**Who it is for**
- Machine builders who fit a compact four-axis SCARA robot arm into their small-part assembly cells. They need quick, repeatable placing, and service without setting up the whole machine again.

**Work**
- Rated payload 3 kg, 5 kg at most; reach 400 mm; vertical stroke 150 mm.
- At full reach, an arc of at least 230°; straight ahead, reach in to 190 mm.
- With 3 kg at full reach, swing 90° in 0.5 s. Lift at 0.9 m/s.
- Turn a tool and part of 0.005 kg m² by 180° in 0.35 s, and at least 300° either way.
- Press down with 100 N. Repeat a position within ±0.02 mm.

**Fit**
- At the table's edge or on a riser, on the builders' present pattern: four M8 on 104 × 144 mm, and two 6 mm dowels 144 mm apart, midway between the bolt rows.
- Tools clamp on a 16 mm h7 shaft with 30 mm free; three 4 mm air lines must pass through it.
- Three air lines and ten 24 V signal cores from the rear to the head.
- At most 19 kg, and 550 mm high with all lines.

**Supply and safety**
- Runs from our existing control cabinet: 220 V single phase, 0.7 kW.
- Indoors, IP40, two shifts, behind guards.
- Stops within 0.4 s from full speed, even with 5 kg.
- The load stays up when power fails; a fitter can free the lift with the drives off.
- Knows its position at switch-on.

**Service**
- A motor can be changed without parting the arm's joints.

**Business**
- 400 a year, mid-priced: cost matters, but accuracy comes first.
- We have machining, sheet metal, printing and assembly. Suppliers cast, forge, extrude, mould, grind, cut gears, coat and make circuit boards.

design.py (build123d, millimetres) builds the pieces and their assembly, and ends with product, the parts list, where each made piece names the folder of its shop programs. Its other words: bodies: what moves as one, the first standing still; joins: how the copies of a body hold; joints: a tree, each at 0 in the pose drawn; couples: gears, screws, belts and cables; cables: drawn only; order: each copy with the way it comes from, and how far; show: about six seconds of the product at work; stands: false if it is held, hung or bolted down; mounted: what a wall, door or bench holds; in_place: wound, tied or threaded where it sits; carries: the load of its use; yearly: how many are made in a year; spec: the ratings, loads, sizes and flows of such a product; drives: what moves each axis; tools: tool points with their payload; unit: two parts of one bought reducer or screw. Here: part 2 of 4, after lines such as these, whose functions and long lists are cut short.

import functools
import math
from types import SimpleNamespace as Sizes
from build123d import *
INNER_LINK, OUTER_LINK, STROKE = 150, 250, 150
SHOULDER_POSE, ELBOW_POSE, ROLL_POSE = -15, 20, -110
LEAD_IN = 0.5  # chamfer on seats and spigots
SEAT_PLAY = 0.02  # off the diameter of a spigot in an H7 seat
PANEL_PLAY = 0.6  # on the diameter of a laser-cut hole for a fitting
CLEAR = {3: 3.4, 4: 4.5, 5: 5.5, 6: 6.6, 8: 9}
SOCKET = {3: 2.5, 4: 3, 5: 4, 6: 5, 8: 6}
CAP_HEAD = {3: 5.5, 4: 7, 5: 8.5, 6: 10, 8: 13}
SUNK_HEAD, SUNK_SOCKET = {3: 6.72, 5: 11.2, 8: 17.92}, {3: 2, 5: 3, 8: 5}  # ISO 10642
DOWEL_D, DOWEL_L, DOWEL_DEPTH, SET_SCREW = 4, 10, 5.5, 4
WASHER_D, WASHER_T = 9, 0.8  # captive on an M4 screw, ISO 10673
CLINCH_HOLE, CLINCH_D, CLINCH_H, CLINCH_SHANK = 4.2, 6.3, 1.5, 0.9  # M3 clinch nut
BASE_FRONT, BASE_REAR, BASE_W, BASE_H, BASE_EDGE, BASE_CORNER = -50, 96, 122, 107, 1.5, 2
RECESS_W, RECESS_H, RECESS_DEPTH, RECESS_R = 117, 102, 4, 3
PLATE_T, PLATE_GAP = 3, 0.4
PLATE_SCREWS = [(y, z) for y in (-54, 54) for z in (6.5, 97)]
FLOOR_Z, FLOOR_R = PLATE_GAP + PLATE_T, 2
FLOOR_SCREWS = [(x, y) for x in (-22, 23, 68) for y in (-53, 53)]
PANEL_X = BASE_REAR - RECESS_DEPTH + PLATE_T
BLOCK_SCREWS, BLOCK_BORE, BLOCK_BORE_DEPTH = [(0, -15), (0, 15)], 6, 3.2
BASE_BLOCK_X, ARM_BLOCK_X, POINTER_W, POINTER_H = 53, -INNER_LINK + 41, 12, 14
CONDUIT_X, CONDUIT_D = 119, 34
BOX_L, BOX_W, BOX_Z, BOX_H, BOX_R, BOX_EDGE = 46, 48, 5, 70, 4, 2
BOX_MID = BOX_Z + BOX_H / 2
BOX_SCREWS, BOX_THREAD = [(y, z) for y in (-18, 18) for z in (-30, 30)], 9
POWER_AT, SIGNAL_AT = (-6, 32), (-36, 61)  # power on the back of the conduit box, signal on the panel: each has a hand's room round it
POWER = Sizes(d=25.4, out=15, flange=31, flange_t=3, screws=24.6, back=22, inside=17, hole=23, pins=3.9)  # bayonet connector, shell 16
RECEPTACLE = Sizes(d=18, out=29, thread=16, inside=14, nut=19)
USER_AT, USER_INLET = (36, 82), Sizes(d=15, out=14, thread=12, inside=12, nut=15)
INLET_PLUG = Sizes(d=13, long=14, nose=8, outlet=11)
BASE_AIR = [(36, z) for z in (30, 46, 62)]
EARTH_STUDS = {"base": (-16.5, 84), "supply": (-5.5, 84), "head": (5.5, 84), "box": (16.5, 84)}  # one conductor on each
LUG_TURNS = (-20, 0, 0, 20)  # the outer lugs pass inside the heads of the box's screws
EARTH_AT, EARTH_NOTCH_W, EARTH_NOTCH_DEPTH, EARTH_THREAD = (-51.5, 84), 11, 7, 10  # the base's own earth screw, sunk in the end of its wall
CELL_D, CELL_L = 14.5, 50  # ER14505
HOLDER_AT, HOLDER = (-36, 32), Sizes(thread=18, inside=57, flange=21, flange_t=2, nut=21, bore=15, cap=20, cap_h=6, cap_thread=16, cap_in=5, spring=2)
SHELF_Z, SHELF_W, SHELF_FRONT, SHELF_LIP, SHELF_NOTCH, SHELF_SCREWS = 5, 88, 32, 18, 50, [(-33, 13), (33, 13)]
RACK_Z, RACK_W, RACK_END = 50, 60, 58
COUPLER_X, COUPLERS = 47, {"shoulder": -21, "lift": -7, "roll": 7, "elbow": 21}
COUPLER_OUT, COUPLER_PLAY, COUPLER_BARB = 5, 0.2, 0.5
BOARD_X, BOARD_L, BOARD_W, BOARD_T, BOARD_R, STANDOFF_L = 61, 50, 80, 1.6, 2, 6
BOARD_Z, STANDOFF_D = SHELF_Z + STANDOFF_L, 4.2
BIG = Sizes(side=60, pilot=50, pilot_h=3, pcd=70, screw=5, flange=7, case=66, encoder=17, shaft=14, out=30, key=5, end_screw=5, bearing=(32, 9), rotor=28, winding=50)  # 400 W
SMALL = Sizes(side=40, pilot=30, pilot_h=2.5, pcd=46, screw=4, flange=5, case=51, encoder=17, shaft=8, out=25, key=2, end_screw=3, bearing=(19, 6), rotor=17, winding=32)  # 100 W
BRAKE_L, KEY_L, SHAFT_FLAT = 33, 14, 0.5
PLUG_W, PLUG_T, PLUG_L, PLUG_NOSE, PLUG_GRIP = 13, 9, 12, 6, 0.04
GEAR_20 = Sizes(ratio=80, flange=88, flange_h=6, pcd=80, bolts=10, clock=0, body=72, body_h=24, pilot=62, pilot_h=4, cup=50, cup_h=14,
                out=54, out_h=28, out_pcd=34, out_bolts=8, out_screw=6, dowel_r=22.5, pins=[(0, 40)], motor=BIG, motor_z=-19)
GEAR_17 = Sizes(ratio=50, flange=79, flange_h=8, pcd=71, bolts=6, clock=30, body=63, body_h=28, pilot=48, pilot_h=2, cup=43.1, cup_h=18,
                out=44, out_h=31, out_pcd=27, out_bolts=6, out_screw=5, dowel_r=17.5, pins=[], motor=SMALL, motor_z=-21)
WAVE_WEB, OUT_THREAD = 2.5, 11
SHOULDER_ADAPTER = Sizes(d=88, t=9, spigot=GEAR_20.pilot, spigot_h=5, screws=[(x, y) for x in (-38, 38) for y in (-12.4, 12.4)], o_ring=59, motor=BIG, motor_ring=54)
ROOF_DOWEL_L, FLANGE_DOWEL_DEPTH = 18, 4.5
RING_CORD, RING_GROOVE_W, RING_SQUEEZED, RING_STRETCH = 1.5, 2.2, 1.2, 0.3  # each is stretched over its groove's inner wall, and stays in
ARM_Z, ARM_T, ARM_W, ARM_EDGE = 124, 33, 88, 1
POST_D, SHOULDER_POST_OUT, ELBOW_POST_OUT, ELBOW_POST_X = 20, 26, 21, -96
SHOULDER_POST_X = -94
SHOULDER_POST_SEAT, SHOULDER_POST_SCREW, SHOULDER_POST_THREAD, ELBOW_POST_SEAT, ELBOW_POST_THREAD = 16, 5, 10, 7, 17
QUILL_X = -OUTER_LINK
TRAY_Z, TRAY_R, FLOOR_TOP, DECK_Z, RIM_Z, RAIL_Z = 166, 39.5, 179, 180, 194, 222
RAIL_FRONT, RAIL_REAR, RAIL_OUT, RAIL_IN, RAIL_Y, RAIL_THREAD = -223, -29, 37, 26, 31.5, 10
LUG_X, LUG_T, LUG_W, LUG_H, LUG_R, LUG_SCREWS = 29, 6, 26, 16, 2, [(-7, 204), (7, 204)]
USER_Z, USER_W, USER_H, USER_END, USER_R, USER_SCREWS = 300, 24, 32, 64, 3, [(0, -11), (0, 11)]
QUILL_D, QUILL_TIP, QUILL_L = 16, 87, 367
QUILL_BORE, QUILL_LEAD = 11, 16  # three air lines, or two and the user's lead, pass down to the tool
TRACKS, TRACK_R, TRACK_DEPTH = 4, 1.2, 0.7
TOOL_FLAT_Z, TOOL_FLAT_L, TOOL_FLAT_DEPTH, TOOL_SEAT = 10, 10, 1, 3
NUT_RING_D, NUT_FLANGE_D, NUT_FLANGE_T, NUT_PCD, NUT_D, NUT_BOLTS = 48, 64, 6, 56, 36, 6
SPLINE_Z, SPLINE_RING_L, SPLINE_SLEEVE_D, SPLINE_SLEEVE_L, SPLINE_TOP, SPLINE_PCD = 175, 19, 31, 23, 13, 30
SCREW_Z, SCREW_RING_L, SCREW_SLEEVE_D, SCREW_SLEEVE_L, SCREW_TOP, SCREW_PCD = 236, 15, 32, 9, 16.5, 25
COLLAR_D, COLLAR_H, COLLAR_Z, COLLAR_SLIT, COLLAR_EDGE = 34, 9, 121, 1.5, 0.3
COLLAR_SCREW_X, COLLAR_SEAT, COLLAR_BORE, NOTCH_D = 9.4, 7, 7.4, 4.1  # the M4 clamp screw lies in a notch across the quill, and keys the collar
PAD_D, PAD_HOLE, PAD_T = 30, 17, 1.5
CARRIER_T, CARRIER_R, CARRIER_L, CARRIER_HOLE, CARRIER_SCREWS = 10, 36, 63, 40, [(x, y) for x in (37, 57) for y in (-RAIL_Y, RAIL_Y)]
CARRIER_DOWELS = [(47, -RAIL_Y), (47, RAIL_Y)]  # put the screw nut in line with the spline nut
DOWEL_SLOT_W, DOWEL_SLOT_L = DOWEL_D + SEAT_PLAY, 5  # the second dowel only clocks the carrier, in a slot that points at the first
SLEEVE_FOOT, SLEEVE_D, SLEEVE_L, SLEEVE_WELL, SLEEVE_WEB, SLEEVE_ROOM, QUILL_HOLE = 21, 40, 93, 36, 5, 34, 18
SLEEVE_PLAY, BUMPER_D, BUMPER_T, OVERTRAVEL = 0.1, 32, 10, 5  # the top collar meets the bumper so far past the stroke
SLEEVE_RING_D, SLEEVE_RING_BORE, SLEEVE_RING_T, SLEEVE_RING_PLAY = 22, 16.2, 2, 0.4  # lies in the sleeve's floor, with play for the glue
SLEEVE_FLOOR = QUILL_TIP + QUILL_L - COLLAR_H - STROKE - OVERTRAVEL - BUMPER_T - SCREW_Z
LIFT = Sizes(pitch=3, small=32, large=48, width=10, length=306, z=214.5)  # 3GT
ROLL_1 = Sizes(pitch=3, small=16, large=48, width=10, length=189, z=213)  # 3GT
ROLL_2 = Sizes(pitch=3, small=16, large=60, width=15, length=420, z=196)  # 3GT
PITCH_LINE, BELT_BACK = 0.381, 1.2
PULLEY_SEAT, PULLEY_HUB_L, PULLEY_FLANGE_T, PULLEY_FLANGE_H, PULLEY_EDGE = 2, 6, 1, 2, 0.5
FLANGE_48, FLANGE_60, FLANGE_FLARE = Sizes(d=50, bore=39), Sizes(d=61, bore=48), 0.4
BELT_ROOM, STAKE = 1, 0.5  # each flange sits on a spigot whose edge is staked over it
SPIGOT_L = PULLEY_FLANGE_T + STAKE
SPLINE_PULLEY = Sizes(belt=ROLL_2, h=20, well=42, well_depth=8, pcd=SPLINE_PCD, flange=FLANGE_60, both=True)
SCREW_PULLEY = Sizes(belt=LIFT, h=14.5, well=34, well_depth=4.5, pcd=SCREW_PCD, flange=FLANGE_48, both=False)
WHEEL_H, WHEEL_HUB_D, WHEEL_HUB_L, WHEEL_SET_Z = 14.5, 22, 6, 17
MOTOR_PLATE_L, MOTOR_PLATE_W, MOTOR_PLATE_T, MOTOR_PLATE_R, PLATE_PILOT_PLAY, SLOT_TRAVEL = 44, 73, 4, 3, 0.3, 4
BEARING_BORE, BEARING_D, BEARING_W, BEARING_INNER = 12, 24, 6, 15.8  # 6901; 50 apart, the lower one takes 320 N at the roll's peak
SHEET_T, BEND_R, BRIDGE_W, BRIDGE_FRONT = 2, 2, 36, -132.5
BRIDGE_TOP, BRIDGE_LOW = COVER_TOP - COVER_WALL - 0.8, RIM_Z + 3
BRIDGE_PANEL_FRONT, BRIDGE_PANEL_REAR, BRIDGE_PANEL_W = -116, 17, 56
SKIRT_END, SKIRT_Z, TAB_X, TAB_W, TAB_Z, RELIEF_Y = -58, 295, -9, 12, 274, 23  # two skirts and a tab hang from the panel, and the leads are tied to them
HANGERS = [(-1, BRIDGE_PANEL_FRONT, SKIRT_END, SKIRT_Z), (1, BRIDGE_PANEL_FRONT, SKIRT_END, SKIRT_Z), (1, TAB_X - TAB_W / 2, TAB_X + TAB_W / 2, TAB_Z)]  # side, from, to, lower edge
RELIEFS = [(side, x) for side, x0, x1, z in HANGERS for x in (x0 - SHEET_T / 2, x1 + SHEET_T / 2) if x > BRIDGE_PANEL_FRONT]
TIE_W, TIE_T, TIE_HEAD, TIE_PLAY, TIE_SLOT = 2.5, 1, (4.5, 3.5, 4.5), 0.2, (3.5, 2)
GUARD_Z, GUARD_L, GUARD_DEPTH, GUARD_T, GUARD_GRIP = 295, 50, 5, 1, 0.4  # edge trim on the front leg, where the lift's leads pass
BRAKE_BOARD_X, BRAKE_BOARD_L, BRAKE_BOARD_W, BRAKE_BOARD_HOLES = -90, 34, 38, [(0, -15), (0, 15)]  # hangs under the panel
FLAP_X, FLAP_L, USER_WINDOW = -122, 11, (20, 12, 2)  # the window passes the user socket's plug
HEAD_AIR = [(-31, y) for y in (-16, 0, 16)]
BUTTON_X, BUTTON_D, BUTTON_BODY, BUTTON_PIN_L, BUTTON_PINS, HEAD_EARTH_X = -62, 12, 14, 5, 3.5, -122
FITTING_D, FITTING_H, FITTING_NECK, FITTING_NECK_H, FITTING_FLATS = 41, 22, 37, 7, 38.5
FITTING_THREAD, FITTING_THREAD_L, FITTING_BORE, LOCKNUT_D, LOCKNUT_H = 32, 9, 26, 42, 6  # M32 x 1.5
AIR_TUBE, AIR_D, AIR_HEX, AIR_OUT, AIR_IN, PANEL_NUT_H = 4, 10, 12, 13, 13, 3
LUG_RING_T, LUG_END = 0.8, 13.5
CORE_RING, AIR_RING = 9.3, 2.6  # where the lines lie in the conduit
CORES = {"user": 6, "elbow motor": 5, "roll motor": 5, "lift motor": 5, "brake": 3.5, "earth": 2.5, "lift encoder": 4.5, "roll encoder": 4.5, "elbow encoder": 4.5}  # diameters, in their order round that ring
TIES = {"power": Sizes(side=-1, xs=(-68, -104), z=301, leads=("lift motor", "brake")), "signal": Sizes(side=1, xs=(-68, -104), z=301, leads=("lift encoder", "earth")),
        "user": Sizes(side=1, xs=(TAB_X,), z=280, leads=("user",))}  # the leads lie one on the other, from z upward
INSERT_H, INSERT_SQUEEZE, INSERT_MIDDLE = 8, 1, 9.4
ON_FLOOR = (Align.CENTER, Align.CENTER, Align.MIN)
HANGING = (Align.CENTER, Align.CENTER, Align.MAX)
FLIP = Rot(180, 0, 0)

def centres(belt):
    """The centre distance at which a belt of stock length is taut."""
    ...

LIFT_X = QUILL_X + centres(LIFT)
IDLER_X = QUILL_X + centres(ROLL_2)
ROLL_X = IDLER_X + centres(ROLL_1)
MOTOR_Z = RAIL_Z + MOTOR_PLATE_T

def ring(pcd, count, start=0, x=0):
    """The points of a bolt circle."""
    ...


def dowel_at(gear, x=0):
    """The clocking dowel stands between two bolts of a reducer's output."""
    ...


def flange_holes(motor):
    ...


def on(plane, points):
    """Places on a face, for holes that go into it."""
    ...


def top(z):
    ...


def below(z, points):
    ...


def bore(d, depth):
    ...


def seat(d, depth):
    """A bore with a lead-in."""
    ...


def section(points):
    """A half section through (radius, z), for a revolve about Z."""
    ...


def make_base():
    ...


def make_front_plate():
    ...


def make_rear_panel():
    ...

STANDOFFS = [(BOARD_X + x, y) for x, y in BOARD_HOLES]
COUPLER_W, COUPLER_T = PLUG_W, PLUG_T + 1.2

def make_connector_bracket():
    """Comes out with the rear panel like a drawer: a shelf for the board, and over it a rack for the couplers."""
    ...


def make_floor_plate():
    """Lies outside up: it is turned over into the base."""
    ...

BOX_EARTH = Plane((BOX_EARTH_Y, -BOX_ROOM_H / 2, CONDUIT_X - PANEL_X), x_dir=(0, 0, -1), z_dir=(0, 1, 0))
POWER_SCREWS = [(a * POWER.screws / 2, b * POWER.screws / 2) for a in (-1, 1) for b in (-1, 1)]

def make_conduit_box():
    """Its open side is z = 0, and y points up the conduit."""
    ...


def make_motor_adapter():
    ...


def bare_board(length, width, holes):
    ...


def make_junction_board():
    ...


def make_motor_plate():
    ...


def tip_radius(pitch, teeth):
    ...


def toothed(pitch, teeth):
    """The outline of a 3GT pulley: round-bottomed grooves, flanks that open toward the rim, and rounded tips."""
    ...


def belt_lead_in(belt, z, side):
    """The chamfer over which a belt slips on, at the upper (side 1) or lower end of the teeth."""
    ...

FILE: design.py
def flange_spigot(flange, z, side, staked):
    """The seat of a flange at the upper (side 1) or lower end z of a pulley; a ring punch drives its edge out over the flange."""
    r = flange.bore / 2
    edge = [(r, STAKE), (r + STAKE, STAKE), (r + STAKE, 0), (r - STAKE, 0), (r - 2 * STAKE, STAKE), (r - 3 * STAKE, 0)] if staked else [(r, 0)]
    revolve(section([(a, z - side * b) for a, b in [(0, SPIGOT_L), (r, SPIGOT_L), *edge, (0, 0)]]), Axis.Z)


def nut_pulley(size, staked=True):
    """z = 0 is the side that is centred on the nut."""
    start = SPIGOT_L * size.both
    with BuildPart() as pulley:
        extrude(top(start) * toothed(size.belt.pitch, size.belt.large), size.h - SPIGOT_L - start)
        flange_spigot(size.flange, size.h, 1, staked)
        if size.both:
            flange_spigot(size.flange, 0, -1, staked)
        else:
            belt_lead_in(size.belt, 0, -1)
        with below(0, [(0, 0)]):
            seat(NUT_D, PULLEY_SEAT)
        with on(top(size.h), [(0, 0)]):
            bore(size.well, size.well_depth)
            bore(QUILL_HOLE, size.h)
        with on(top(size.h), ring(size.pcd, NUT_BOLTS)):
            bore(CLEAR[4], size.h)
    return pulley.part


def make_spline_pulley():
    return nut_pulley(SPLINE_PULLEY)


def make_screw_pulley():
    return nut_pulley(SCREW_PULLEY)


def set_screws(z, r):
    """Two places at right angles, z pointing outward: the first bears on the shaft's flat."""
    return [Pos(0, 0, z) * Rot(0, 0, turn) * Pos(r - flat, 0, 0) * Rot(0, 90, 0) for turn, flat in ((0, SHAFT_FLAT), (90, 0))]


def make_idler_wheel(staked=True):
    with BuildPart() as wheel:
        extrude(top(SPIGOT_L) * toothed(ROLL_1.pitch, ROLL_1.large), WHEEL_H - SPIGOT_L)
        flange_spigot(FLANGE_48, 0, -1, staked)
        belt_lead_in(ROLL_1, WHEEL_H, 1)
        Cylinder(WHEEL_HUB_D / 2, WHEEL_H + WHEEL_HUB_L, align=ON_FLOOR)
        with on(top(WHEEL_H + WHEEL_HUB_L), [(0, 0)]):
            seat(BEARING_BORE, WHEEL_H + WHEEL_HUB_L)
        with Locations(*set_screws(WHEEL_SET_Z, WHEEL_HUB_D / 2 + 1)):
            bore(SET_SCREW, WHEEL_HUB_D / 2 - 3)
    return wheel.part


def make_nut_carrier():
    with BuildPart() as carrier:
        with BuildSketch() as plan:
            Circle(CARRIER_R)
            Rectangle(CARRIER_L, 2 * CARRIER_R, align=(Align.MIN, Align.CENTER))
            fillet(plan.vertices().group_by(Axis.X)[-1], MOTOR_PLATE_R)
        extrude(amount=CARRIER_T)
        with on(top(CARRIER_T), [(0, 0)]):
            seat(NUT_FLANGE_D, RAIL_Z + CARRIER_T - SCREW_Z + NUT_FLANGE_T)
            bore(CARRIER_HOLE, CARRIER_T)
        with on(top(CARRIER_T), ring(NUT_PCD, NUT_BOLTS)):
            bore(4, CARRIER_T)
        with on(top(CARRIER_T), CARRIER_SCREWS):
            bore(CLEAR[4], CARRIER_T)
        with below(0, CARRIER_DOWELS[:1]):
            seat(DOWEL_D, CARRIER_T)
        with BuildSketch():
            with Locations(CARRIER_DOWELS[1]):
                SlotOverall(DOWEL_SLOT_L, DOWEL_SLOT_W, rotation=90)
        extrude(amount=CARRIER_T, mode=Mode.SUBTRACT)
        chamfer(carrier.edges(Select.LAST).group_by(Axis.Z)[0], LEAD_IN)
    return carrier.part


def make_stop_sleeve():
    """Clamps the screw nut's flange, closes the cover's boss and stops the top collar."""
    foot, tube, seat_r, deep = NUT_FLANGE_D / 2, SLEEVE_D / 2, NUT_RING_D / 2 + SLEEVE_PLAY, SCREW_RING_L + 1
    room, ledge = (SLEEVE_RING_D + SLEEVE_RING_PLAY) / 2, SLEEVE_FLOOR - SLEEVE_RING_T  # the recess of the sleeve ring
    with BuildPart() as sleeve:
        revolve(section([(seat_r + LEAD_IN, 0), (foot - LEAD_IN, 0), (foot, LEAD_IN), (foot, SLEEVE_FOOT - LEAD_IN), (foot - LEAD_IN, SLEEVE_FOOT), (tube, SLEEVE_FOOT),
                         (tube, SLEEVE_L - LEAD_IN), (tube - LEAD_IN, SLEEVE_L), (SLEEVE_WELL / 2 + LEAD_IN, SLEEVE_L), (SLEEVE_WELL / 2, SLEEVE_L - LEAD_IN),
                         (SLEEVE_WELL / 2, SLEEVE_FLOOR), (room, SLEEVE_FLOOR), (room, ledge), (QUILL_HOLE / 2, ledge), (QUILL_HOLE / 2, SLEEVE_FLOOR - SLEEVE_WEB), (SLEEVE_ROOM / 2, SLEEVE_FLOOR - SLEEVE_WEB),
                         (SLEEVE_ROOM / 2, deep), (seat_r, deep), (seat_r, LEAD_IN)]), Axis.Z)
        with on(top(SLEEVE_FOOT), ring(NUT_PCD, NUT_BOLTS)):
            bore(CLEAR[4], SLEEVE_FOOT)
    return sleeve.part


def make_sleeve_ring():
    """Keeps a 1 mm wire out of the ball tracks; it is glued in with the quill through it, which centres it."""
    with BuildPart() as closer:
        Cylinder(SLEEVE_RING_D / 2, SLEEVE_RING_T, align=ON_FLOOR)
        Hole(SLEEVE_RING_BORE / 2)
    return closer.part


def make_bumper():
    with BuildPart() as bumper:
        Cylinder(BUMPER_D / 2, BUMPER_T, align=ON_FLOOR)
        Hole(QUILL_HOLE / 2)
    return bumper.part


def make_collar_pad():
    """Lies on the lower collar, and meets the spline nut when the quill runs past its top."""
    with BuildPart() as pad:
        Cylinder(PAD_D / 2, PAD_T, align=ON_FLOOR)
        Hole(PAD_HOLE / 2)
    return pad.part


COLLAR_SCREW = Pos(COLLAR_SCREW_X, COLLAR_SEAT, COLLAR_H / 2) * Rot(-90, 0, 0)
COLLARS_ON_QUILL = [Pos(0, 0, COLLAR_Z - QUILL_TIP), Pos(0, 0, QUILL_L - COLLAR_H) * Rot(0, 0, 180)]


def make_collar():
    with BuildPart() as collar:
        Cylinder(COLLAR_D / 2, COLLAR_H, align=ON_FLOOR)
        Hole(QUILL_D / 2)
        chamfer(collar.edges().filter_by(GeomType.CIRCLE), COLLAR_EDGE)
        Box(COLLAR_D, COLLAR_SLIT, COLLAR_H, align=(Align.MIN, Align.CENTER, Align.MIN), mode=Mode.SUBTRACT)
        with Locations(COLLAR_SCREW):
            Cylinder(COLLAR_BORE / 2, COLLAR_D / 2, align=ON_FLOOR, mode=Mode.SUBTRACT)
            bore(CLEAR[4], COLLAR_SEAT)
            bore(4, COLLAR_D)
    return collar.part


BRIDGE_HOLES = [(FITTING_THREAD + PANEL_PLAY, [(0, 0)]), (AIR_D + PANEL_PLAY, HEAD_AIR), (BUTTON_D + PANEL_PLAY, [(BUTTON_X, 0)])]


BRAKE_STANDOFFS = [(BRAKE_BOARD_X + x, y) for x, y in BRAKE_BOARD_HOLES]


def bundle_height(tie):
    return sum(CORES[name] for name in tie.leads) + TIE_PLAY


def tie_slots(side):
    """(x, z) of the slots under and over each bundle on one side of the bridge."""
    return [(x, z) for tie in TIES.values() if tie.side == side for x in tie.xs for z in (tie.z - TIE_SLOT[1] / 2, tie.z + bundle_height(tie) + TIE_SLOT[1] / 2)]


def make_bridge():
    """z = 0 is the top of its panel, on the elbow's axis."""
    foot, low, rear, edge, t = RAIL_Z - BRIDGE_TOP, BRIDGE_LOW - BRIDGE_TOP, LUG_X + SHEET_T, BRIDGE_PANEL_W / 2, SHEET_T
    with BuildPart() as bridge:
        with BuildSketch(Plane.XZ):
            with BuildLine():
                outside = FilletPolyline((FLAP_X, foot), (BRIDGE_FRONT, foot), (BRIDGE_FRONT, 0), (rear, 0), (rear, low), radius=BEND_R + t)
                inside = FilletPolyline((FLAP_X, foot + t), (BRIDGE_FRONT + t, foot + t), (BRIDGE_FRONT + t, -t), (LUG_X, -t), (LUG_X, low), radius=BEND_R)
                Line((FLAP_X, foot), (FLAP_X, foot + t))
                Line((rear, low), (LUG_X, low))
            make_face()
        extrude(amount=BRIDGE_W / 2, both=True)
        with BuildSketch(top(-t)) as panel:
            with Locations((BRIDGE_PANEL_FRONT, 0)):
                Rectangle(BRIDGE_PANEL_REAR - BRIDGE_PANEL_FRONT, BRIDGE_PANEL_W, align=(Align.MIN, Align.CENTER))
            fillet(panel.vertices().group_by(Axis.X)[-1], 2 * MOTOR_PLATE_R)
            for side, x0, x1, z in HANGERS:
                with Locations(((x0 + x1) / 2, side * edge)):
                    Rectangle(x1 - x0, 2 * (BEND_R + t), mode=Mode.SUBTRACT)
            with Locations(*[(x, side * edge) for side, x in RELIEFS]):
                SlotOverall(2 * (edge - RELIEF_Y), t, rotation=90, mode=Mode.SUBTRACT)
        extrude(amount=t)
        for side, x0, x1, z in HANGERS:  # the skirts and the tab
            root, outer, inner, hem = side * RELIEF_Y, side * edge, side * (edge - t), z - BRIDGE_TOP
            with BuildSketch(Plane.YZ.offset(x0)):
                with BuildLine():
                    FilletPolyline((root, 0), (outer, 0), (outer, hem), radius=BEND_R + t)
                    FilletPolyline((root, -t), (inner, -t), (inner, hem), radius=BEND_R)
                    Line((root, 0), (root, -t))
                    Line((outer, hem), (inner, hem))
                make_face()
            extrude(amount=x1 - x0, dir=(1, 0, 0))
            fillet(bridge.edges(Select.LAST).filter_by(Axis.Y).group_by(Axis.Z)[0], MOTOR_PLATE_R)
        with Locations(*[(x, side * edge, z - BRIDGE_TOP) for side in (-1, 1) for x, z in tie_slots(side)]):
            Box(TIE_SLOT[0], 2 * t, TIE_SLOT[1], mode=Mode.SUBTRACT)
        with BuildSketch(top(foot)):  # the flap lies across both rails
            with Locations((FLAP_X, 0)):
                RectangleRounded(FLAP_L, MOTOR_PLATE_W, MOTOR_PLATE_R)
        extrude(amount=t)
        with on(top(foot + t), [(FLAP_X, -RAIL_Y), (FLAP_X, RAIL_Y)]):
            bore(CLEAR[4], t)
        for d, places in BRIDGE_HOLES + [(4, [(HEAD_EARTH_X, 0)]), (STANDOFF_D, BRAKE_STANDOFFS)]:
            with on(top(0), places):
                bore(d, t)
        leg = Plane.YZ.offset(rear)
        with on(leg, [(y, z - BRIDGE_TOP) for y, z in LUG_SCREWS]):
            bore(CLEAR[4], t)
        with BuildSketch(leg):
            with Locations((0, USER_Z - BRIDGE_TOP)):
                RectangleRounded(*USER_WINDOW)
        extrude(amount=-t, mode=Mode.SUBTRACT)
        with on(leg, [(y, USER_Z - BRIDGE_TOP + z) for y, z in USER_SCREWS]):
            bore(CLINCH_HOLE, t)
    return bridge.part


def make_brake_board():
    """Joins the brake's cable, the release button and the coil's lead, and carries the coil's suppressor."""
    return bare_board(BRAKE_BOARD_L, BRAKE_BOARD_W, BRAKE_BOARD_HOLES)


# ================================================================ bought: servo motors, z = 0 on the flange, shaft toward +z
def motor_outline(motor, relieved=True):
    with BuildSketch() as outline:
        Rectangle(motor.side, motor.side)
        chamfer(outline.vertices(), motor.side / 40)
        if relieved:  # room for the screw heads and the driver
            with PolarLocations(motor.pcd / 2 + motor.side / 8, 4, 45):
                SlotCenterToCenter(motor.side / 4, CAP_HEAD[motor.screw] + 1.4, mode=Mode.SUBTRACT)
    return outline.sketch


def socket_places(motor):
    """The mouths of the power and the encoder socket; z points to the plug."""
    y = motor.side / 2 + PLUG_T / 2 + 0.5
    if motor is BIG:
        return [Pos(6, side * y, z) * Rot(0, 90, 0) for side, z in ((-1, -30), (1, -52))]
    return [Pos(0, side * y, -34) * FLIP for side in (1, -1)]


def plug_nose(grip=0):
    with BuildSketch() as nose:
        Rectangle(PLUG_W - 3 + grip, PLUG_T - 3 + grip)
        chamfer(nose.vertices().group_by(Axis.Y)[-1], 1.5)  # the key
    return nose.sketch


def make_motor_case(motor):
    (bearing_d, bearing_w), end = motor.bearing, motor.bearing[1] + 2
    with BuildPart() as case:
        extrude(motor_outline(motor, False), -motor.flange)
        extrude(motor_outline(motor), -motor.case)
        Cylinder((motor.pilot - SEAT_PLAY) / 2, motor.pilot_h, align=ON_FLOOR)
        chamfer(case.edges().group_by(Axis.Z)[-1], LEAD_IN)
        with on(top(0), flange_holes(motor)):
            bore(CLEAR[motor.screw], motor.flange)
        with on(top(-end), [(0, 0)]):
            bore(motor.winding, motor.case - 2 * end)
        with on(top(-2), [(0, 0)]):
            bore(bearing_d, motor.case - 4)
        Hole(motor.shaft / 2 + 0.1)
        for place in socket_places(motor):
            with Locations(place):
                Box(PLUG_W, PLUG_T + 1.2, PLUG_L, align=HANGING)
            extrude(place * plug_nose(), -PLUG_NOSE, mode=Mode.SUBTRACT)
    return case.part


def make_motor_winding(motor):
    end = motor.bearing[1] + 3
    with BuildPart() as winding:
        with BuildSketch(top(-end)):
            Circle(motor.winding / 2)
            Circle(motor.rotor / 2 + 0.5, mode=Mode.SUBTRACT)
            with PolarLocations(motor.rotor / 2 + motor.winding / 12, 12):
                Rectangle(motor.winding / 6, motor.winding / 30, mode=Mode.SUBTRACT)
        extrude(amount=2 * end - motor.case)
    return winding.part


def make_motor_bearing(motor):
    d, w = motor.bearing
    with BuildPart() as bearing:
        Cylinder(d / 2, w, align=HANGING)
        Hole(motor.shaft / 2 + 0.02)
    return bearing.part


def key_place(motor):
    return Pos(motor.shaft / 2 - 0.6 * motor.key, 0, motor.out - 2 - KEY_L / 2) * Rot(0, 90, 0)


def make_rotor(motor, keyed=False, brake=0):
    r, end, tail = (motor.shaft - SEAT_PLAY) / 2, motor.bearing[1] + 2.1, motor.case + brake + motor.encoder / 2
    with BuildPart() as rotor:
        revolve(section([(0, motor.out), (r - LEAD_IN, motor.out), (r, motor.out - LEAD_IN), (r, -end), (r + 2, -end), (r + 2, -end - 3), (motor.rotor / 2, -end - 3),
                         (motor.rotor / 2, end + 3 - motor.case), (r + 2, end + 3 - motor.case), (r + 2, end - motor.case), (r, end - motor.case), (r, 2 - tail),
                         (motor.side / 4, 2 - tail), (motor.side / 4, 1 - tail), (0, 1 - tail)]), Axis.Z)  # shaft, magnets and the encoder's disc
        if brake:
            with Locations((0, 0, -motor.case - 5)):  # the brake's disc
                Cylinder(motor.winding / 2 - 2, 2.5, align=HANGING)
        if keyed:
            with BuildSketch(Plane(key_place(motor))):
                SlotOverall(KEY_L, motor.key)
            extrude(amount=motor.key, mode=Mode.SUBTRACT)
            with on(top(motor.out), [(0, 0)]):
                bore(motor.end_screw, 2.5 * motor.end_screw)
        else:
            with Locations((motor.shaft - SHAFT_FLAT, 0, motor.out)):
                Box(motor.shaft, motor.shaft, motor.out - 5, align=HANGING, mode=Mode.SUBTRACT)
    return rotor.part


def make_encoder(motor):
    with BuildPart() as encoder:
        extrude(motor_outline(motor), -motor.encoder)
        with on(top(0), [(0, 0)]):
            bore(motor.side / 2 + 4, motor.encoder - 5)
    return encoder.part


def make_brake():
    with BuildPart() as brake:
        extrude(motor_outline(SMALL), -BRAKE_L)
        with on(top(-4.8), [(0, 0)]):  # the disc runs between plate and armature
            bore(SMALL.winding - 2, 2.9)
        Hole(SMALL.shaft / 2 + 0.5)
    return brake.part


def make_plug():
    with BuildPart() as plug:
        Box(PLUG_W, PLUG_T, PLUG_L, align=ON_FLOOR)
        chamfer(plug.edges().group_by(Axis.Z)[-1], 1)
        extrude(plug_nose(PLUG_GRIP), -PLUG_NOSE)
    return plug.part


def make_coupler():
    """A motor lead's socket, clipped into the rack from below; z = 0 is its mouth."""
    sheet, side = -COUPLER_OUT, COUPLER_W / 2
    with BuildPart() as coupler:
        Box(COUPLER_W, COUPLER_T, PLUG_L, align=HANGING)
        with Locations((0, 0, sheet - SHEET_T)):
            Box(COUPLER_W + 2, COUPLER_T + 2, 1, align=HANGING)
        with BuildSketch(Plane.XZ):  # two barbs
            Polygon((-side - COUPLER_BARB, sheet), (side + COUPLER_BARB, sheet), (side, -1), (-side, -1), align=None)
        extrude(amount=PLUG_T / 4, both=True)
        extrude(plug_nose(), -PLUG_NOSE, mode=Mode.SUBTRACT)
    return coupler.part


def make_key(motor):
    """DIN 6885 A."""
    with BuildPart() as key:
        with BuildSketch():
            SlotOverall(KEY_L, motor.key)
        extrude(amount=motor.key)
    return key.part


# ================================================================ bought: strain wave units
def race(gear):
    """Radius, height and half diagonal of the crossed roller track."""
    return gear.out / 2, gear.cup_h + 4, 2.6


def make_gear_housing(gear):
    """Circular spline and outer bearing ring."""
    (r, z, v), pilot, spline = race(gear), (gear.pilot - SEAT_PLAY) / 2, gear.cup / 2 + 0.1
    with BuildPart() as housing:
        revolve(section([(spline, -gear.pilot_h), (pilot - LEAD_IN, -gear.pilot_h), (pilot, LEAD_IN - gear.pilot_h), (pilot, 0), (gear.flange / 2, 0),
                         (gear.flange / 2, gear.flange_h - LEAD_IN), (gear.flange / 2 - LEAD_IN, gear.flange_h), (gear.body / 2, gear.flange_h), (gear.body / 2, gear.body_h - LEAD_IN),
                         (gear.body / 2 - LEAD_IN, gear.body_h), (r + 3, gear.body_h), (r + 3, gear.body_h - 2.5), (r + 0.03, gear.body_h - 2.5), (r + 0.03, z + v), (r + v + 0.03, z),
                         (r + 0.03, z - v), (r + 0.03, 9), (spline, 9)]), Axis.Z)
        with on(top(gear.flange_h), ring(gear.pcd, gear.bolts, gear.clock)):
            bore(CLEAR[4], gear.flange_h)
        for pin in gear.pins:
            with below(0, [pin]):
                seat(DOWEL_D + SEAT_PLAY, FLANGE_DOWEL_DEPTH)
    return housing.part


def make_flexspline(gear):
    """The cup with the inner bearing ring, which is the output flange."""
    (_, z, v), r, cup = race(gear), (gear.out - SEAT_PLAY) / 2, gear.cup / 2
    hole = CAP_HEAD[gear.motor.end_screw] / 2 + 1.5
    with BuildPart() as output:
        revolve(section([(cup - 0.6, -1), (cup, -1), (cup, gear.cup_h), (r, gear.cup_h), (r, z - v), (r - v, z), (r, z + v), (r, gear.out_h - LEAD_IN), (r - LEAD_IN, gear.out_h),
                         (hole, gear.out_h), (hole, gear.cup_h), (cup - 0.6, gear.cup_h)]), Axis.Z)
        with on(top(gear.out_h), ring(gear.out_pcd, gear.out_bolts)):
            bore(gear.out_screw, OUT_THREAD + 0.5)
        with on(top(gear.out_h), [dowel_at(gear)]):
            bore(DOWEL_D + SEAT_PLAY, DOWEL_DEPTH)
    return output.part


def make_rollers(gear):
    r, z, v = race(gear)
    with BuildPart() as rollers:
        revolve(section([(r - v + 0.06, z), (r + 0.03, z - v + 0.03), (r + v, z), (r + 0.03, z + v - 0.03)]), Axis.Z)
    return rollers.part


def make_lip_seal(gear):
    r, z = gear.out / 2, gear.body_h
    with BuildPart() as seal:
        revolve(section([(r + 3, z), (r + 0.8, z), (r, z - 1.8), (r + 0.6, z - 2), (r + 1.4, z - 0.8), (r + 2.2, z - 0.8), (r + 2.2, z - 2.5), (r + 3, z - 2.5)]), Axis.Z)
    return seal.part


def make_wave_generator(gear):
    motor = gear.motor
    end, hub, rim = gear.motor_z + motor.out, motor.shaft / 2 + 4.5, gear.cup / 2 - 0.7
    mouth = end - KEY_L - 3
    with BuildPart() as wave:
        revolve(section([(motor.shaft / 2, mouth + LEAD_IN), (motor.shaft / 2 + LEAD_IN, mouth), (hub, mouth), (hub, 2), (rim - 5, 2), (rim - 5, 0), (rim, 0), (rim, 8 - LEAD_IN),
                         (rim - LEAD_IN, 8), (rim - 5, 8), (rim - 5, 6), (hub, 6),
                         (hub, end + WAVE_WEB), (CLEAR[motor.end_screw] / 2, end + WAVE_WEB), (CLEAR[motor.end_screw] / 2, end), (motor.shaft / 2, end)]), Axis.Z)
        with Locations((0, 0, end)):
            Box(motor.shaft / 2 + 0.4 * motor.key + 0.2, motor.key, KEY_L + 3, align=(Align.MIN, Align.CENTER, Align.MAX), mode=Mode.SUBTRACT)
    return wave.part


def make_o_ring(ring_bore):
    with BuildPart() as o_ring:
        Torus((ring_bore + RING_CORD) / 2, RING_CORD / 2)
    return o_ring.part


# ================================================================ bought: ball screw-spline, belts and small pulleys
def tracks(play=0):
    """The straight ball tracks of the quill."""
    with BuildSketch() as balls:
        with PolarLocations(QUILL_D / 2 + TRACK_R - TRACK_DEPTH, TRACKS, 45):
            Circle(TRACK_R - play)
    return balls.sketch


def make_quill():
    with BuildPart() as quill:
        Cylinder((QUILL_D - SEAT_PLAY) / 2, QUILL_L, align=ON_FLOOR)
        chamfer(quill.edges().filter_by(GeomType.CIRCLE), 1)
        Hole(QUILL_BORE / 2)
        extrude(tracks(), QUILL_L, mode=Mode.SUBTRACT)
        with Locations((QUILL_D - TOOL_FLAT_DEPTH, 0, TOOL_FLAT_Z)):  # tool end: 16 h7 with a flat and a conical seat
            Box(QUILL_D, QUILL_D, TOOL_FLAT_L, align=ON_FLOOR, mode=Mode.SUBTRACT)
        with Locations(Plane((0, QUILL_D / 2, TOOL_FLAT_Z + TOOL_FLAT_L / 2), z_dir=(0, 1, 0))):
            Cone(0, TOOL_SEAT / 2, TOOL_SEAT / 2, align=HANGING, mode=Mode.SUBTRACT)
        with Locations(*[place * COLLAR_SCREW for place in COLLARS_ON_QUILL]):
            bore(NOTCH_D, 2 * COLLAR_SEAT)
    return quill.part


def make_nut_ring(length):
    """The flanged outer ring of a nut's support bearing; z = 0 under the flange."""
    r, flange, inner = (NUT_RING_D - SEAT_PLAY) / 2, (NUT_FLANGE_D - SEAT_PLAY) / 2, NUT_D / 2 + 0.03
    with BuildPart() as outer:
        revolve(section([(inner, -length), (r - LEAD_IN, -length), (r, LEAD_IN - length), (r, 0), (flange, 0), (flange, NUT_FLANGE_T - LEAD_IN), (flange - LEAD_IN, NUT_FLANGE_T),
                         (inner, NUT_FLANGE_T), (inner, 0.05), (inner + 2, 0.05), (inner + 2, -10.05), (inner, -10.05)]), Axis.Z)
        with on(top(NUT_FLANGE_T), ring(NUT_PCD, NUT_BOLTS)):
            bore(CLEAR[4], NUT_FLANGE_T)
    return outer.part

def make_nut(length, sleeve_d, sleeve_l, high, pcd, splined=False):
    r, inner, low = (NUT_D - SEAT_PLAY) / 2, QUILL_D / 2 + 0.02, -length - sleeve_l
    with BuildPart() as nut:
        revolve(section([(inner, low), (sleeve_d / 2 - LEAD_IN, low), (sleeve_d / 2, low + LEAD_IN), (sleeve_d / 2, -length), (r, -length), (r, -10), (r + 2, -10), (r + 2, 0), (r, 0),
                         (r, high - LEAD_IN), (r - LEAD_IN, high), (inner, high)]), Axis.Z)
        if splined:
            extrude(top(low + 2) * tracks(0.03), high - low - 4)
        with on(top(high), ring(pcd, NUT_BOLTS)):
            bore(4, OUT_THREAD - 1)
    return nut.part


def make_belt(belt):
    """The large pulley stands at the origin, the small one toward +x; the teeth are left off."""
    span, large, small = centres(belt), tip_radius(belt.pitch, belt.large), tip_radius(belt.pitch, belt.small)
    c = (large - small) / span
    s = math.sqrt(1 - c * c)
    with BuildPart() as band:
        with BuildSketch():
            for grow, mode in ((BELT_BACK, Mode.ADD), (0, Mode.SUBTRACT)):
                a, b = large + grow, small + grow
                with BuildLine():
                    ThreePointArc((a * c, a * s), (-a, 0), (a * c, -a * s))
                    Line((a * c, -a * s), (span + b * c, -b * s))
                    ThreePointArc((span + b * c, -b * s), (span + b, 0), (span + b * c, b * s))
                    Line((span + b * c, b * s), (a * c, a * s))
                make_face(mode=mode)
        extrude(amount=belt.width / 2, both=True)
    return band.part


def hub_z(belt):
    """The set screws of a flanged pulley, from the middle of its belt."""
    return -(belt.width + 1) / 2 - PULLEY_FLANGE_T - PULLEY_HUB_L / 2


def make_flanged_pulley(belt):
    half, r = (belt.width + 1) / 2, tip_radius(belt.pitch, belt.small)
    with BuildPart() as pulley:
        extrude(toothed(belt.pitch, belt.small), half, both=True)
        with Locations((0, 0, half + PULLEY_FLANGE_T / 2), (0, 0, -half - PULLEY_FLANGE_T / 2)):
            Cylinder(r + PULLEY_FLANGE_H, PULLEY_FLANGE_T)
        with Locations((0, 0, hub_z(belt))):
            Cylinder(SMALL.shaft, PULLEY_HUB_L)
        Hole(SMALL.shaft / 2)
        with Locations(*set_screws(hub_z(belt), SMALL.shaft + 1)):
            bore(SET_SCREW, SMALL.shaft - 1)
    return pulley.part


def make_pulley_flange(flange, belt):
    """A pressed steel ring, flared outside the teeth; z = 0 lies on their ends."""
    r, tip, rim, t = flange.bore / 2, tip_radius(belt.pitch, belt.large), flange.d / 2, PULLEY_FLANGE_T
    with BuildPart() as washer:
        revolve(section([(r, 0), (tip, 0), (rim, FLANGE_FLARE), (rim, FLANGE_FLARE + t), (tip, t), (r, t)]), Axis.Z)
    return washer.part


def make_bearing_ring(outer):
    with BuildPart() as bearing:
        Cylinder((BEARING_D if outer else BEARING_INNER) / 2, BEARING_W, align=ON_FLOOR)
        Hole((BEARING_INNER + 0.1 if outer else BEARING_BORE) / 2)
        chamfer(bearing.edges().filter_by(GeomType.CIRCLE).group_by(SortBy.RADIUS)[-1 if outer else 0], 0.3)
    return bearing.part


# ================================================================ bought: fittings and electrics, z = 0 on the panel's outside
def make_conduit_fitting():
    high = FITTING_H + FITTING_NECK_H
    with BuildPart() as fitting:
        revolve(section([(FITTING_BORE / 2 + 1, -FITTING_THREAD_L), (FITTING_THREAD / 2, -FITTING_THREAD_L), (FITTING_THREAD / 2, 0), (FITTING_D / 2, 0), (FITTING_D / 2, FITTING_H - 1),
                         (FITTING_NECK / 2 + 0.5, FITTING_H + 1), (FITTING_NECK / 2, high), (CONDUIT_D / 2 + 0.1, high), (CONDUIT_D / 2 + 0.1, FITTING_H / 2),
                         (FITTING_BORE / 2, FITTING_H / 2), (FITTING_BORE / 2, 1 - FITTING_THREAD_L)]), Axis.Z)
        with BuildSketch():  # spanner flats
            Circle(FITTING_D)
            RegularPolygon(FITTING_FLATS / 2, 6, major_radius=False, mode=Mode.SUBTRACT)
        extrude(amount=high, mode=Mode.SUBTRACT)
    return fitting.part


def make_harness_insert():
    """Grips the cables in a conduit fitting; the air lines pass through its middle."""
    with BuildPart() as insert:
        with BuildSketch():
            Circle((FITTING_BORE + INSERT_SQUEEZE) / 2)
            Circle(INSERT_MIDDLE / 2, mode=Mode.SUBTRACT)
            for place, d in zip(ring(2 * CORE_RING, len(CORES)), CORES.values()):
                with Locations(place):
                    Circle(d / 2, mode=Mode.SUBTRACT)
        extrude(amount=INSERT_H)
    return insert.part


def make_locknut():
    with BuildPart() as nut:
        with BuildSketch():
            RegularPolygon(LOCKNUT_D / 2, 8)
            Circle(FITTING_THREAD / 2, mode=Mode.SUBTRACT)
        extrude(amount=LOCKNUT_H)
    return nut.part


def make_hex_nut(flats, thread, high):
    with BuildPart() as nut:
        with BuildSketch():
            RegularPolygon(flats / 2, 6, major_radius=False)
            Circle(thread / 2, mode=Mode.SUBTRACT)
        extrude(amount=high)
    return nut.part


def make_air_fitting():
    with BuildPart() as fitting:
        with BuildSketch():
            RegularPolygon(AIR_HEX / 2, 6, major_radius=False)
        extrude(amount=PANEL_NUT_H)
        r = AIR_D / 2
        revolve(section([(0, -AIR_IN), (r - 1, -AIR_IN), (r - 1, 3 - AIR_IN), (r, 3 - AIR_IN), (r, AIR_OUT - 3), (r - 1.5, AIR_OUT - 3), (r - 1.5, AIR_OUT - 1.5), (r, AIR_OUT - 1.5),
                         (r, AIR_OUT), (0, AIR_OUT)]), Axis.Z)
        Hole(AIR_TUBE / 2 + 0.05)
    return fitting.part


def make_receptacle(size):
    r = size.d / 2
    with BuildPart() as receptacle:
        revolve(section([(0, -size.inside), (size.thread / 2, -size.inside), (size.thread / 2, 0), (r + 1, 0), (r + 1, 3), (r, 3), (r, size.out - 1), (r - 1, size.out),
                         (r - 2, size.out), (r - 2, size.out - 9), (0, size.out - 9)]), Axis.Z)
        with on(top(size.out - 9), ring(size.d - 8, 8)):
            Cylinder(0.5, 6, align=ON_FLOOR)
        with Locations((0, r - 2, size.out - 9)):  # the key
            Box(1.5, 1.6, 8, align=ON_FLOOR)
    return receptacle.part


def make_power_receptacle():
    r, floor, pitch = POWER.d / 2, POWER.flange_t, POWER.pins
    with BuildPart() as receptacle:
        with BuildSketch():
            RectangleRounded(POWER.flange, POWER.flange, 3)
            with Locations(*POWER_SCREWS):
                Circle(CLEAR[3] / 2 - 0.1, mode=Mode.SUBTRACT)
        extrude(amount=POWER.flange_t)
        revolve(section([(0, -POWER.inside), (POWER.back / 2, -POWER.inside), (POWER.back / 2, 0), (r, 0), (r, POWER.out - 1), (r - 1, POWER.out), (r - 2, POWER.out),
                         (r - 2, floor), (0, floor)]), Axis.Z)
        with on(top(floor), ring(2 * pitch, 6) + ring(4 * pitch, 12)):
            Cylinder(0.8, 7, align=ON_FLOOR)
        with Locations((0, 0, floor)):  # the earth pin makes first and breaks last
            Cylinder(0.8, 9, align=ON_FLOOR)
        with Locations((0, r - 2, floor)):  # the key
            Box(2.5, 2, 10, align=ON_FLOOR)
        with PolarLocations(r, 3):  # the bayonet's pins
            with Locations(Pos(0, 0, POWER.out - 5) * Rot(0, 90, 0)):
                Cylinder(1, 2.4)
    return receptacle.part


def make_user_inlet():
    with BuildPart() as inlet:
        add(make_receptacle(USER_INLET))
        with below(-USER_INLET.inside, [(0, 0)]):
            bore(INLET_PLUG.nose, PLUG_NOSE)
    return inlet.part


def make_inlet_plug():
    """Its lead leaves toward -x."""
    with BuildPart() as plug:
        Cylinder(INLET_PLUG.d / 2, INLET_PLUG.long, align=HANGING)
        Cylinder((INLET_PLUG.nose + PLUG_GRIP) / 2, PLUG_NOSE, align=ON_FLOOR)
        with Locations(Pos(0, 0, -INLET_PLUG.long / 2) * Rot(0, -90, 0)):
            Cylinder(INLET_PLUG.nose / 2, INLET_PLUG.outlet, align=ON_FLOOR)
    return plug.part


USER_L, USER_FOOT = USER_END - LUG_X - SHEET_T, 4.5


def make_user_socket():
    with BuildPart() as socket:
        with BuildSketch():
            RectangleRounded(USER_W, USER_H, USER_R)
        extrude(amount=USER_L)
        fillet(socket.edges().group_by(Axis.Z)[-1], 1.5)
        with on(top(USER_L), USER_SCREWS):
            bore(CLEAR[3], USER_L)
            bore(BLOCK_BORE + 0.5, USER_L - USER_FOOT)
        with BuildSketch(top(USER_L)):  # the keyed mouth
            Trapezoid(USER_W - 5, 11, 80)
        extrude(amount=-7, mode=Mode.SUBTRACT)
        with Locations((0, 0, USER_L - 7)):
            with GridLocations(2.8, 4, 5, 2):
                bore(1.2, 5)
        extrude(FLIP * plug_nose(), -PLUG_NOSE, mode=Mode.SUBTRACT)
    return socket.part


def make_button():
    with BuildPart() as button:
        r = BUTTON_D / 2
        revolve(section([(0, -BUTTON_BODY), (r, -BUTTON_BODY), (r, 0), (r + 1, 0), (r + 1, 1.5), (r - 2, 1.5), (r - 2, 3), (0, 3)]), Axis.Z)  # stays below the cover's roof
        with Locations(*[(k * BUTTON_PINS, 0, -BUTTON_BODY) for k in (-1, 0, 1)]):
            Box(0.6, 2, BUTTON_PIN_L, align=HANGING)
    return button.part


def make_cell():
    with BuildPart() as cell:
        Cylinder(CELL_D / 2, CELL_L)
        chamfer(cell.edges().filter_by(GeomType.CIRCLE), LEAD_IN)
    return cell.part


CELL_TOP = HOLDER.flange_t - HOLDER.cap_in - HOLDER.spring


def make_cell_holder():
    r, low, bottom = HOLDER.thread / 2, -HOLDER.inside, CELL_TOP - CELL_L
    with BuildPart() as holder:
        revolve(section([(0, low), (r, low), (r, 0), (HOLDER.flange / 2, 0), (HOLDER.flange / 2, HOLDER.flange_t), (HOLDER.cap_thread / 2, HOLDER.flange_t), (HOLDER.cap_thread / 2, CELL_TOP),
                         (HOLDER.bore / 2, CELL_TOP), (HOLDER.bore / 2, bottom), (0, bottom)]), Axis.Z)
    return holder.part


def make_holder_cap():
    with BuildPart() as cap:
        Cylinder(HOLDER.cap / 2, HOLDER.cap_h, align=ON_FLOOR)
        chamfer(cap.edges().group_by(Axis.Z)[-1], 1)
        Cylinder(HOLDER.cap_thread / 2, HOLDER.cap_in, align=HANGING)
        Cylinder(CELL_D / 5, HOLDER.cap_in + HOLDER.spring, align=HANGING)
        with Locations((0, 0, HOLDER.cap_h)):  # the slot for a coin
            Box(2, HOLDER.cap, 2.5, align=HANGING, mode=Mode.SUBTRACT)
    return cap.part


def make_earth_lug():
    with BuildPart() as lug:
        with BuildSketch():
            Circle(4)
            Rectangle(10, 4, align=(Align.MIN, Align.CENTER))
            Circle(2.15, mode=Mode.SUBTRACT)
        extrude(amount=LUG_RING_T)
        with Locations(Pos(10, 0, 2) * Rot(0, 90, 0)):
            Cylinder(2, 7)
    return lug.part


def make_cable_tie(tie):
    """Drawn tight through two slots and round its leads; y = 0 is the sheet's inner face, z = 0 the underside of the bundle."""
    high, wide = bundle_height(tie), max(CORES[name] for name in tie.leads)
    with BuildPart() as strap:
        with BuildSketch(Plane.YZ) as loop:
            with Locations((-SHEET_T - TIE_T, -TIE_T)):
                Rectangle(SHEET_T + wide + 2 * TIE_T, high + 2 * TIE_T, align=Align.MIN)
            fillet(loop.vertices().group_by(Axis.X)[-1], wide / 2 + TIE_T)
            fillet(loop.vertices().group_by(Axis.X)[0], TIE_T)
        extrude(amount=TIE_W / 2, both=True)
        with Locations((0, wide, high / 2)):
            Box(*TIE_HEAD, align=(Align.CENTER, Align.MIN, Align.CENTER))
        with BuildSketch(Plane.YZ) as room:
            with Locations((-SHEET_T, 0)):
                Rectangle(SHEET_T + wide, high, align=Align.MIN)
            fillet(room.vertices().group_by(Axis.X)[-1], wide / 2)
        extrude(amount=TIE_W, both=True, mode=Mode.SUBTRACT)
    return strap.part


def make_edge_guard():
    """A U that grips the sheet's edge, which lies on y = 0."""
    with BuildPart() as guard:
        with BuildSketch() as profile:
            with Locations((0, GUARD_T)):
                Rectangle(SHEET_T + 2 * GUARD_T, GUARD_DEPTH + GUARD_T, align=(Align.CENTER, Align.MAX))
            fillet(profile.vertices().group_by(Axis.Y)[-1], GUARD_T)
            Rectangle(SHEET_T - GUARD_GRIP, GUARD_DEPTH, align=(Align.CENTER, Align.MAX), mode=Mode.SUBTRACT)
        extrude(amount=GUARD_L / 2, both=True)
    return guard.part


# ================================================================ bought: fasteners
def hex_socket(flats, z, depth):
    with BuildSketch(top(z)) as socket:
        RegularPolygon(flats / 2, 6, major_radius=False)
    extrude(socket.sketch, -depth, mode=Mode.SUBTRACT)


@functools.cache
def make_cap_screw(d, length):
    """ISO 4762."""
    head, tip = CAP_HEAD[d] / 2, 0.12 * d
    with BuildPart() as screw:
        revolve(section([(0, -length), (d / 2 - tip, -length), (d / 2, tip - length), (d / 2, 0), (head, 0), (head, 0.9 * d), (head - 0.1 * d, d), (0, d)]), Axis.Z)
        hex_socket(SOCKET[d], d, 0.55 * d)
    return screw.part


def make_washer_screw(length):
    """ISO 4762 M4 with a captive plain washer, whose underside is z = 0."""
    with BuildPart() as screw:
        with Locations((0, 0, WASHER_T)):
            add(make_cap_screw(4, length))
        Cylinder(WASHER_D / 2, WASHER_T, align=ON_FLOOR)
    return screw.part


@functools.cache
def make_sunk_screw(length, d=3):
    """ISO 10642."""
    head, tip = SUNK_HEAD[d] / 2, 0.1 * d
    with BuildPart() as screw:
        revolve(section([(0, -length), (d / 2 - tip, -length), (d / 2, tip - length), (d / 2, d / 2 - head), (head, 0), (0, 0)]), Axis.Z)
        hex_socket(SUNK_SOCKET[d], 0, 0.44 * d)
    return screw.part


@functools.cache
def make_button_screw(length):
    """ISO 7380 M4."""
    with BuildPart() as screw:
        revolve(section([(0, -length), (1.55, -length), (2, 0.48 - length), (2, 0), (3.8, 0), (3.8, 0.33), (3.45, 0.88), (2.6, 1.7), (1.55, 2.2), (0, 2.2)]), Axis.Z)
        hex_socket(2.5, 2.2, 1.3)
    return screw.part


@functools.cache
def make_set_screw():
    """ISO 4026 M4 x 4."""
    with BuildPart() as screw:
        revolve(section([(0, -4), (1.52, -4), (2, -3.52), (2, 0), (0, 0)]), Axis.Z)
        hex_socket(2, 0, 2)
    return screw.part


def make_lock_nut():
    """ISO 10511 M4."""
    with BuildPart() as nut:
        add(make_hex_nut(7, 4, 3.2))
        revolve(section([(2, 3.2), (3.3, 3.2), (2.8, 5), (2, 5)]), Axis.Z)
    return nut.part


def make_clinch_nut():
    with BuildPart() as nut:
        Cylinder(CLINCH_D / 2, CLINCH_H, align=ON_FLOOR)
        Cylinder(CLINCH_HOLE / 2, CLINCH_SHANK, align=HANGING)
        Hole(1.5)
    return nut.part


def make_pin(d, length):
    """Dowel or clinch stud."""
    with BuildPart() as pin:
        Cylinder(d / 2, length, align=ON_FLOOR)
        chamfer(pin.edges().group_by(Axis.Z)[-1], 0.4)
    return pin.part


def make_sleeve(d, hole, length):
    """Washer or clinch standoff."""
    with BuildPart() as sleeve:
        Cylinder(d / 2, length, align=ON_FLOOR)
        Hole(hole / 2)
    return sleeve.part


# ================================================================ where things stand
ARM = Rot(0, 0, SHOULDER_POSE)
ELBOW = ARM * Pos(-INNER_LINK, 0, 0)
HEAD = ELBOW * Rot(0, 0, ELBOW_POSE)
NOSE = HEAD * Pos(QUILL_X, 0, 0)
QUILL = NOSE * Rot(0, 0, ROLL_POSE)
FRONT = Location(Plane((BASE_FRONT + RECESS_DEPTH, 0, 0), x_dir=(0, -1, 0), z_dir=(-1, 0, 0)))
REAR = Location(Plane.YZ.offset(PANEL_X))
PANEL = HEAD * Pos(0, 0, BRIDGE_TOP)
LEG = HEAD * Location(Plane.YZ.offset(LUG_X + SHEET_T))
SHOULDER_GEAR, SHOULDER_OUT = Pos(0, 0, BASE_H), ARM * Pos(0, 0, BASE_H)
ELBOW_GEAR, ELBOW_OUT = HEAD * Pos(0, 0, DECK_Z) * FLIP, ELBOW * Pos(0, 0, DECK_Z) * FLIP * Rot(0, 0, -360 / GEAR_17.out_bolts)
SHOULDER_MOTOR, ELBOW_MOTOR = (gear * Pos(0, 0, size.motor_z) for gear, size in ((SHOULDER_GEAR, GEAR_20), (ELBOW_GEAR, GEAR_17)))
LIFT_MOTOR, ROLL_MOTOR = (HEAD * Pos(x, 0, MOTOR_Z) * FLIP for x in (LIFT_X, ROLL_X))
IDLER = HEAD * Pos(IDLER_X, 0, 0)
SCREW_RING, SCREW_NUT = NOSE * Pos(0, 0, SCREW_Z) * FLIP, QUILL * Pos(0, 0, SCREW_Z) * FLIP
SPLINE_PULLEY_AT, SCREW_PULLEY_AT = QUILL * Pos(0, 0, SPLINE_Z + SPLINE_TOP - PULLEY_SEAT), SCREW_NUT * Pos(0, 0, SCREW_TOP - PULLEY_SEAT)
WHEEL_AT = IDLER * Pos(0, 0, ROLL_1.z - ROLL_1.width / 2 - BELT_ROOM - SPIGOT_L)
LOWER_FLANGE = Pos(0, 0, SPIGOT_L) * FLIP
SMALL_PULLEYS = [(HEAD * Pos(x, 0, belt.z), belt) for x, belt in ((LIFT_X, LIFT), (ROLL_X, ROLL_1), (IDLER_X, ROLL_2))]
SET_HUBS = [(frame, hub_z(belt), SMALL.shaft) for frame, belt in SMALL_PULLEYS] + [(WHEEL_AT, WHEEL_SET_Z, BEARING_BORE)]
COLLARS = [QUILL * Pos(0, 0, QUILL_TIP) * place for place in COLLARS_ON_QUILL]
BLOCKS = [Pos(BASE_BLOCK_X, 0, BASE_H), ARM * Pos(ARM_BLOCK_X, 0, ARM_Z + ARM_T)]
SHOULDER_POST, ELBOW_POST = ARM * Pos(SHOULDER_POST_X, 0, ARM_Z + SHOULDER_POST_SEAT) * FLIP, HEAD * Pos(ELBOW_POST_X, 0, 0)
AIR_FITTINGS = [REAR * Pos(*p) for p in BASE_AIR] + [PANEL * Pos(*p) for p in HEAD_AIR]
STUDS = [(REAR * Pos(*p) * FLIP * Rot(0, 0, 90 + turn), PLATE_T) for p, turn in zip(EARTH_STUDS.values(), LUG_TURNS)] + [(PANEL * Pos(HEAD_EARTH_X, 0) * FLIP * Rot(0, 0, -90), SHEET_T)]
SCREWED_LUGS = [REAR * Pos(*EARTH_AT, -PLATE_T - EARTH_NOTCH_DEPTH), REAR * Pos(0, BOX_MID) * Location(BOX_EARTH)]
LUGS = dict(zip([*EARTH_STUDS, "on bridge", "on base", "on box"], [place * Pos(0, 0, t) for place, t in STUDS] + SCREWED_LUGS))
BRAKE_BOARD = PANEL * Pos(BRAKE_BOARD_X, 0, -STANDOFF_L) * FLIP
POWER_FACE, CELL_HOLDER = REAR * Pos(*POWER_AT, BOX_L), REAR * Pos(*HOLDER_AT)
INLET_BACK, USER_BACK = REAR * Pos(*USER_AT, -USER_INLET.inside), LEG * Pos(0, USER_Z) * FLIP
RACK = {axis: Pos(COUPLER_X, y, RACK_Z + COUPLER_OUT) for axis, y in COUPLERS.items()}
CONDUIT_ENDS = [Pos(CONDUIT_X, 0, BOX_Z + BOX_H), PANEL]
CONDUIT_SPAN = PANEL.position - CONDUIT_ENDS[0].position
CONDUIT_TURN = Rot(0, 0, math.degrees(math.atan2(CONDUIT_SPAN.Y, CONDUIT_SPAN.X)))
INSERTS = [CONDUIT_ENDS[0] * CONDUIT_TURN, Pos(PANEL.position) * CONDUIT_TURN * Pos(0, 0, INSERT_H) * Rot(0, 180, 0)]
MOTORS = [(SHOULDER_MOTOR, BIG), (ELBOW_MOTOR, SMALL), (LIFT_MOTOR, SMALL), (ROLL_MOTOR, SMALL)]
PLUGS = [[at * place for place in socket_places(size)] for at, size in MOTORS]


def at(frame, points, z, piece, turn=Location()):
    """Copies of a piece at points of a frame."""
    return [frame * Pos(x, y, z) * turn * piece for x, y in points]


def ties(name):
    tie = TIES[name]
    return [HEAD * Pos(x, tie.side * (BRIDGE_PANEL_W / 2 - SHEET_T), tie.z) * Rot(0, 0, 90 + 90 * tie.side) * make_cable_tie(tie) for x in tie.xs]


def spigot_ring(frame, size):
    return frame * Pos(0, 0, size.t + size.spigot_h / 2) * make_o_ring(size.o_ring)


def bearings(frame, motor):
    return [frame * Pos(0, 0, z) * make_motor_bearing(motor) for z in (-2, 2 + motor.bearing[1] - motor.case)]


if __name__ == "__main__":
    world, cap = Location(), make_cap_screw
    small_case, small_winding, small_encoder = make_motor_case(SMALL), make_motor_winding(SMALL), make_encoder(SMALL)
    plate, collar, plug, air, fitting = make_motor_plate(), make_collar(), make_plug(), make_air_fitting(), make_conduit_fitting()
    assembly = Compound(children=[
        make_base(),  # Base-1
        FRONT * make_front_plate(),  # Front plate-1
        *at(FRONT, PLATE_SCREWS, PLATE_T, make_sunk_screw(8)),  # Front screw
        REAR * Pos(0, 0, -PLATE_T) * make_rear_panel(),  # Rear panel-1
        *at(REAR, PLATE_SCREWS, 0, make_sunk_screw(8)),  # Rear screw
        Pos(0, 0, FLOOR_Z) * FLIP * make_floor_plate(),  # Floor plate-1
        *at(world, FLOOR_SCREWS, PLATE_GAP, make_sunk_screw(8), FLIP),  # Floor screw
        make_connector_bracket(),  # Connector bracket-1
        *at(REAR, SHELF_SCREWS, 0, make_sunk_screw(8)),  # Bracket screw
        *at(REAR, SHELF_SCREWS, -PLATE_T - SHEET_T, make_clinch_nut(), FLIP),  # Bracket nut
        *[place * make_coupler() for place in RACK.values()],  # Coupler
        *[place * plug for place in RACK.values()],  # Coupler plug
        *at(world, STANDOFFS, SHELF_Z, make_sleeve(STANDOFF_D, 3, STANDOFF_L)),  # Standoff
        Pos(BOARD_X, 0, BOARD_Z) * make_junction_board(),  # Junction board-1
        *at(world, STANDOFFS, BOARD_Z + BOARD_T, cap(3, 6)),  # Board screw
        REAR * Pos(0, BOX_MID) * make_conduit_box(),  # Conduit box-1
        *at(REAR * Pos(0, BOX_MID), BOX_SCREWS, -PLATE_T, cap(4, 10), FLIP),  # Box screw
        *[end * fitting for end in CONDUIT_ENDS],  # Conduit fitting
        *[place * make_harness_insert() for place in INSERTS],  # Harness insert
        POWER_FACE * make_power_receptacle(),  # Power receptacle-1
        *at(POWER_FACE, POWER_SCREWS, POWER.flange_t, cap(3, 8)),  # Receptacle screw
        REAR * Pos(*SIGNAL_AT) * make_receptacle(RECEPTACLE),  # Signal receptacle-1
        *at(REAR, [SIGNAL_AT], -PLATE_T, make_hex_nut(RECEPTACLE.nut, RECEPTACLE.thread, PANEL_NUT_H), Rot(0, 0, 30) * FLIP),  # Receptacle nut
        REAR * Pos(*USER_AT) * make_user_inlet(),  # User inlet-1
        INLET_BACK * make_inlet_plug(),  # Inlet plug-1
        REAR * Pos(*USER_AT, -PLATE_T) * FLIP * make_hex_nut(USER_INLET.nut, USER_INLET.thread, PANEL_NUT_H),  # Inlet nut-1
        *[place * air for place in AIR_FITTINGS],  # Air fitting
        *[place * Pos(0, 0, -t) * FLIP * make_hex_nut(AIR_HEX, AIR_D, PANEL_NUT_H) for place, t in zip(AIR_FITTINGS, [PLATE_T] * 3 + [SHEET_T] * 3)],  # Air fitting nut
        *[place * make_pin(4, 12) for place, t in STUDS],  # Earth stud
        *[place * make_earth_lug() for place in LUGS.values()],  # Earth lug
        *[place * Pos(0, 0, t + LUG_RING_T) * make_lock_nut() for place, t in STUDS],  # Earth nut
        *[place * Pos(0, 0, LUG_RING_T) * cap(4, 8) for place in SCREWED_LUGS],  # Earth screw
        CELL_HOLDER * make_cell_holder(),  # Cell holder-1
        CELL_HOLDER * Pos(0, 0, -PLATE_T) * Rot(0, 0, 30) * FLIP * make_hex_nut(HOLDER.nut, HOLDER.thread, PANEL_NUT_H),  # Holder nut-1
        CELL_HOLDER * Pos(0, 0, CELL_TOP - CELL_L / 2) * make_cell(),  # Backup cell-1
        CELL_HOLDER * Pos(0, 0, HOLDER.flange_t) * make_holder_cap(),  # Holder cap-1
        # shoulder
        SHOULDER_MOTOR * make_motor_adapter(),  # Motor adapter-1
        *at(SHOULDER_MOTOR, SHOULDER_ADAPTER.screws, 0, cap(4, 18), FLIP),  # Shoulder adapter screw
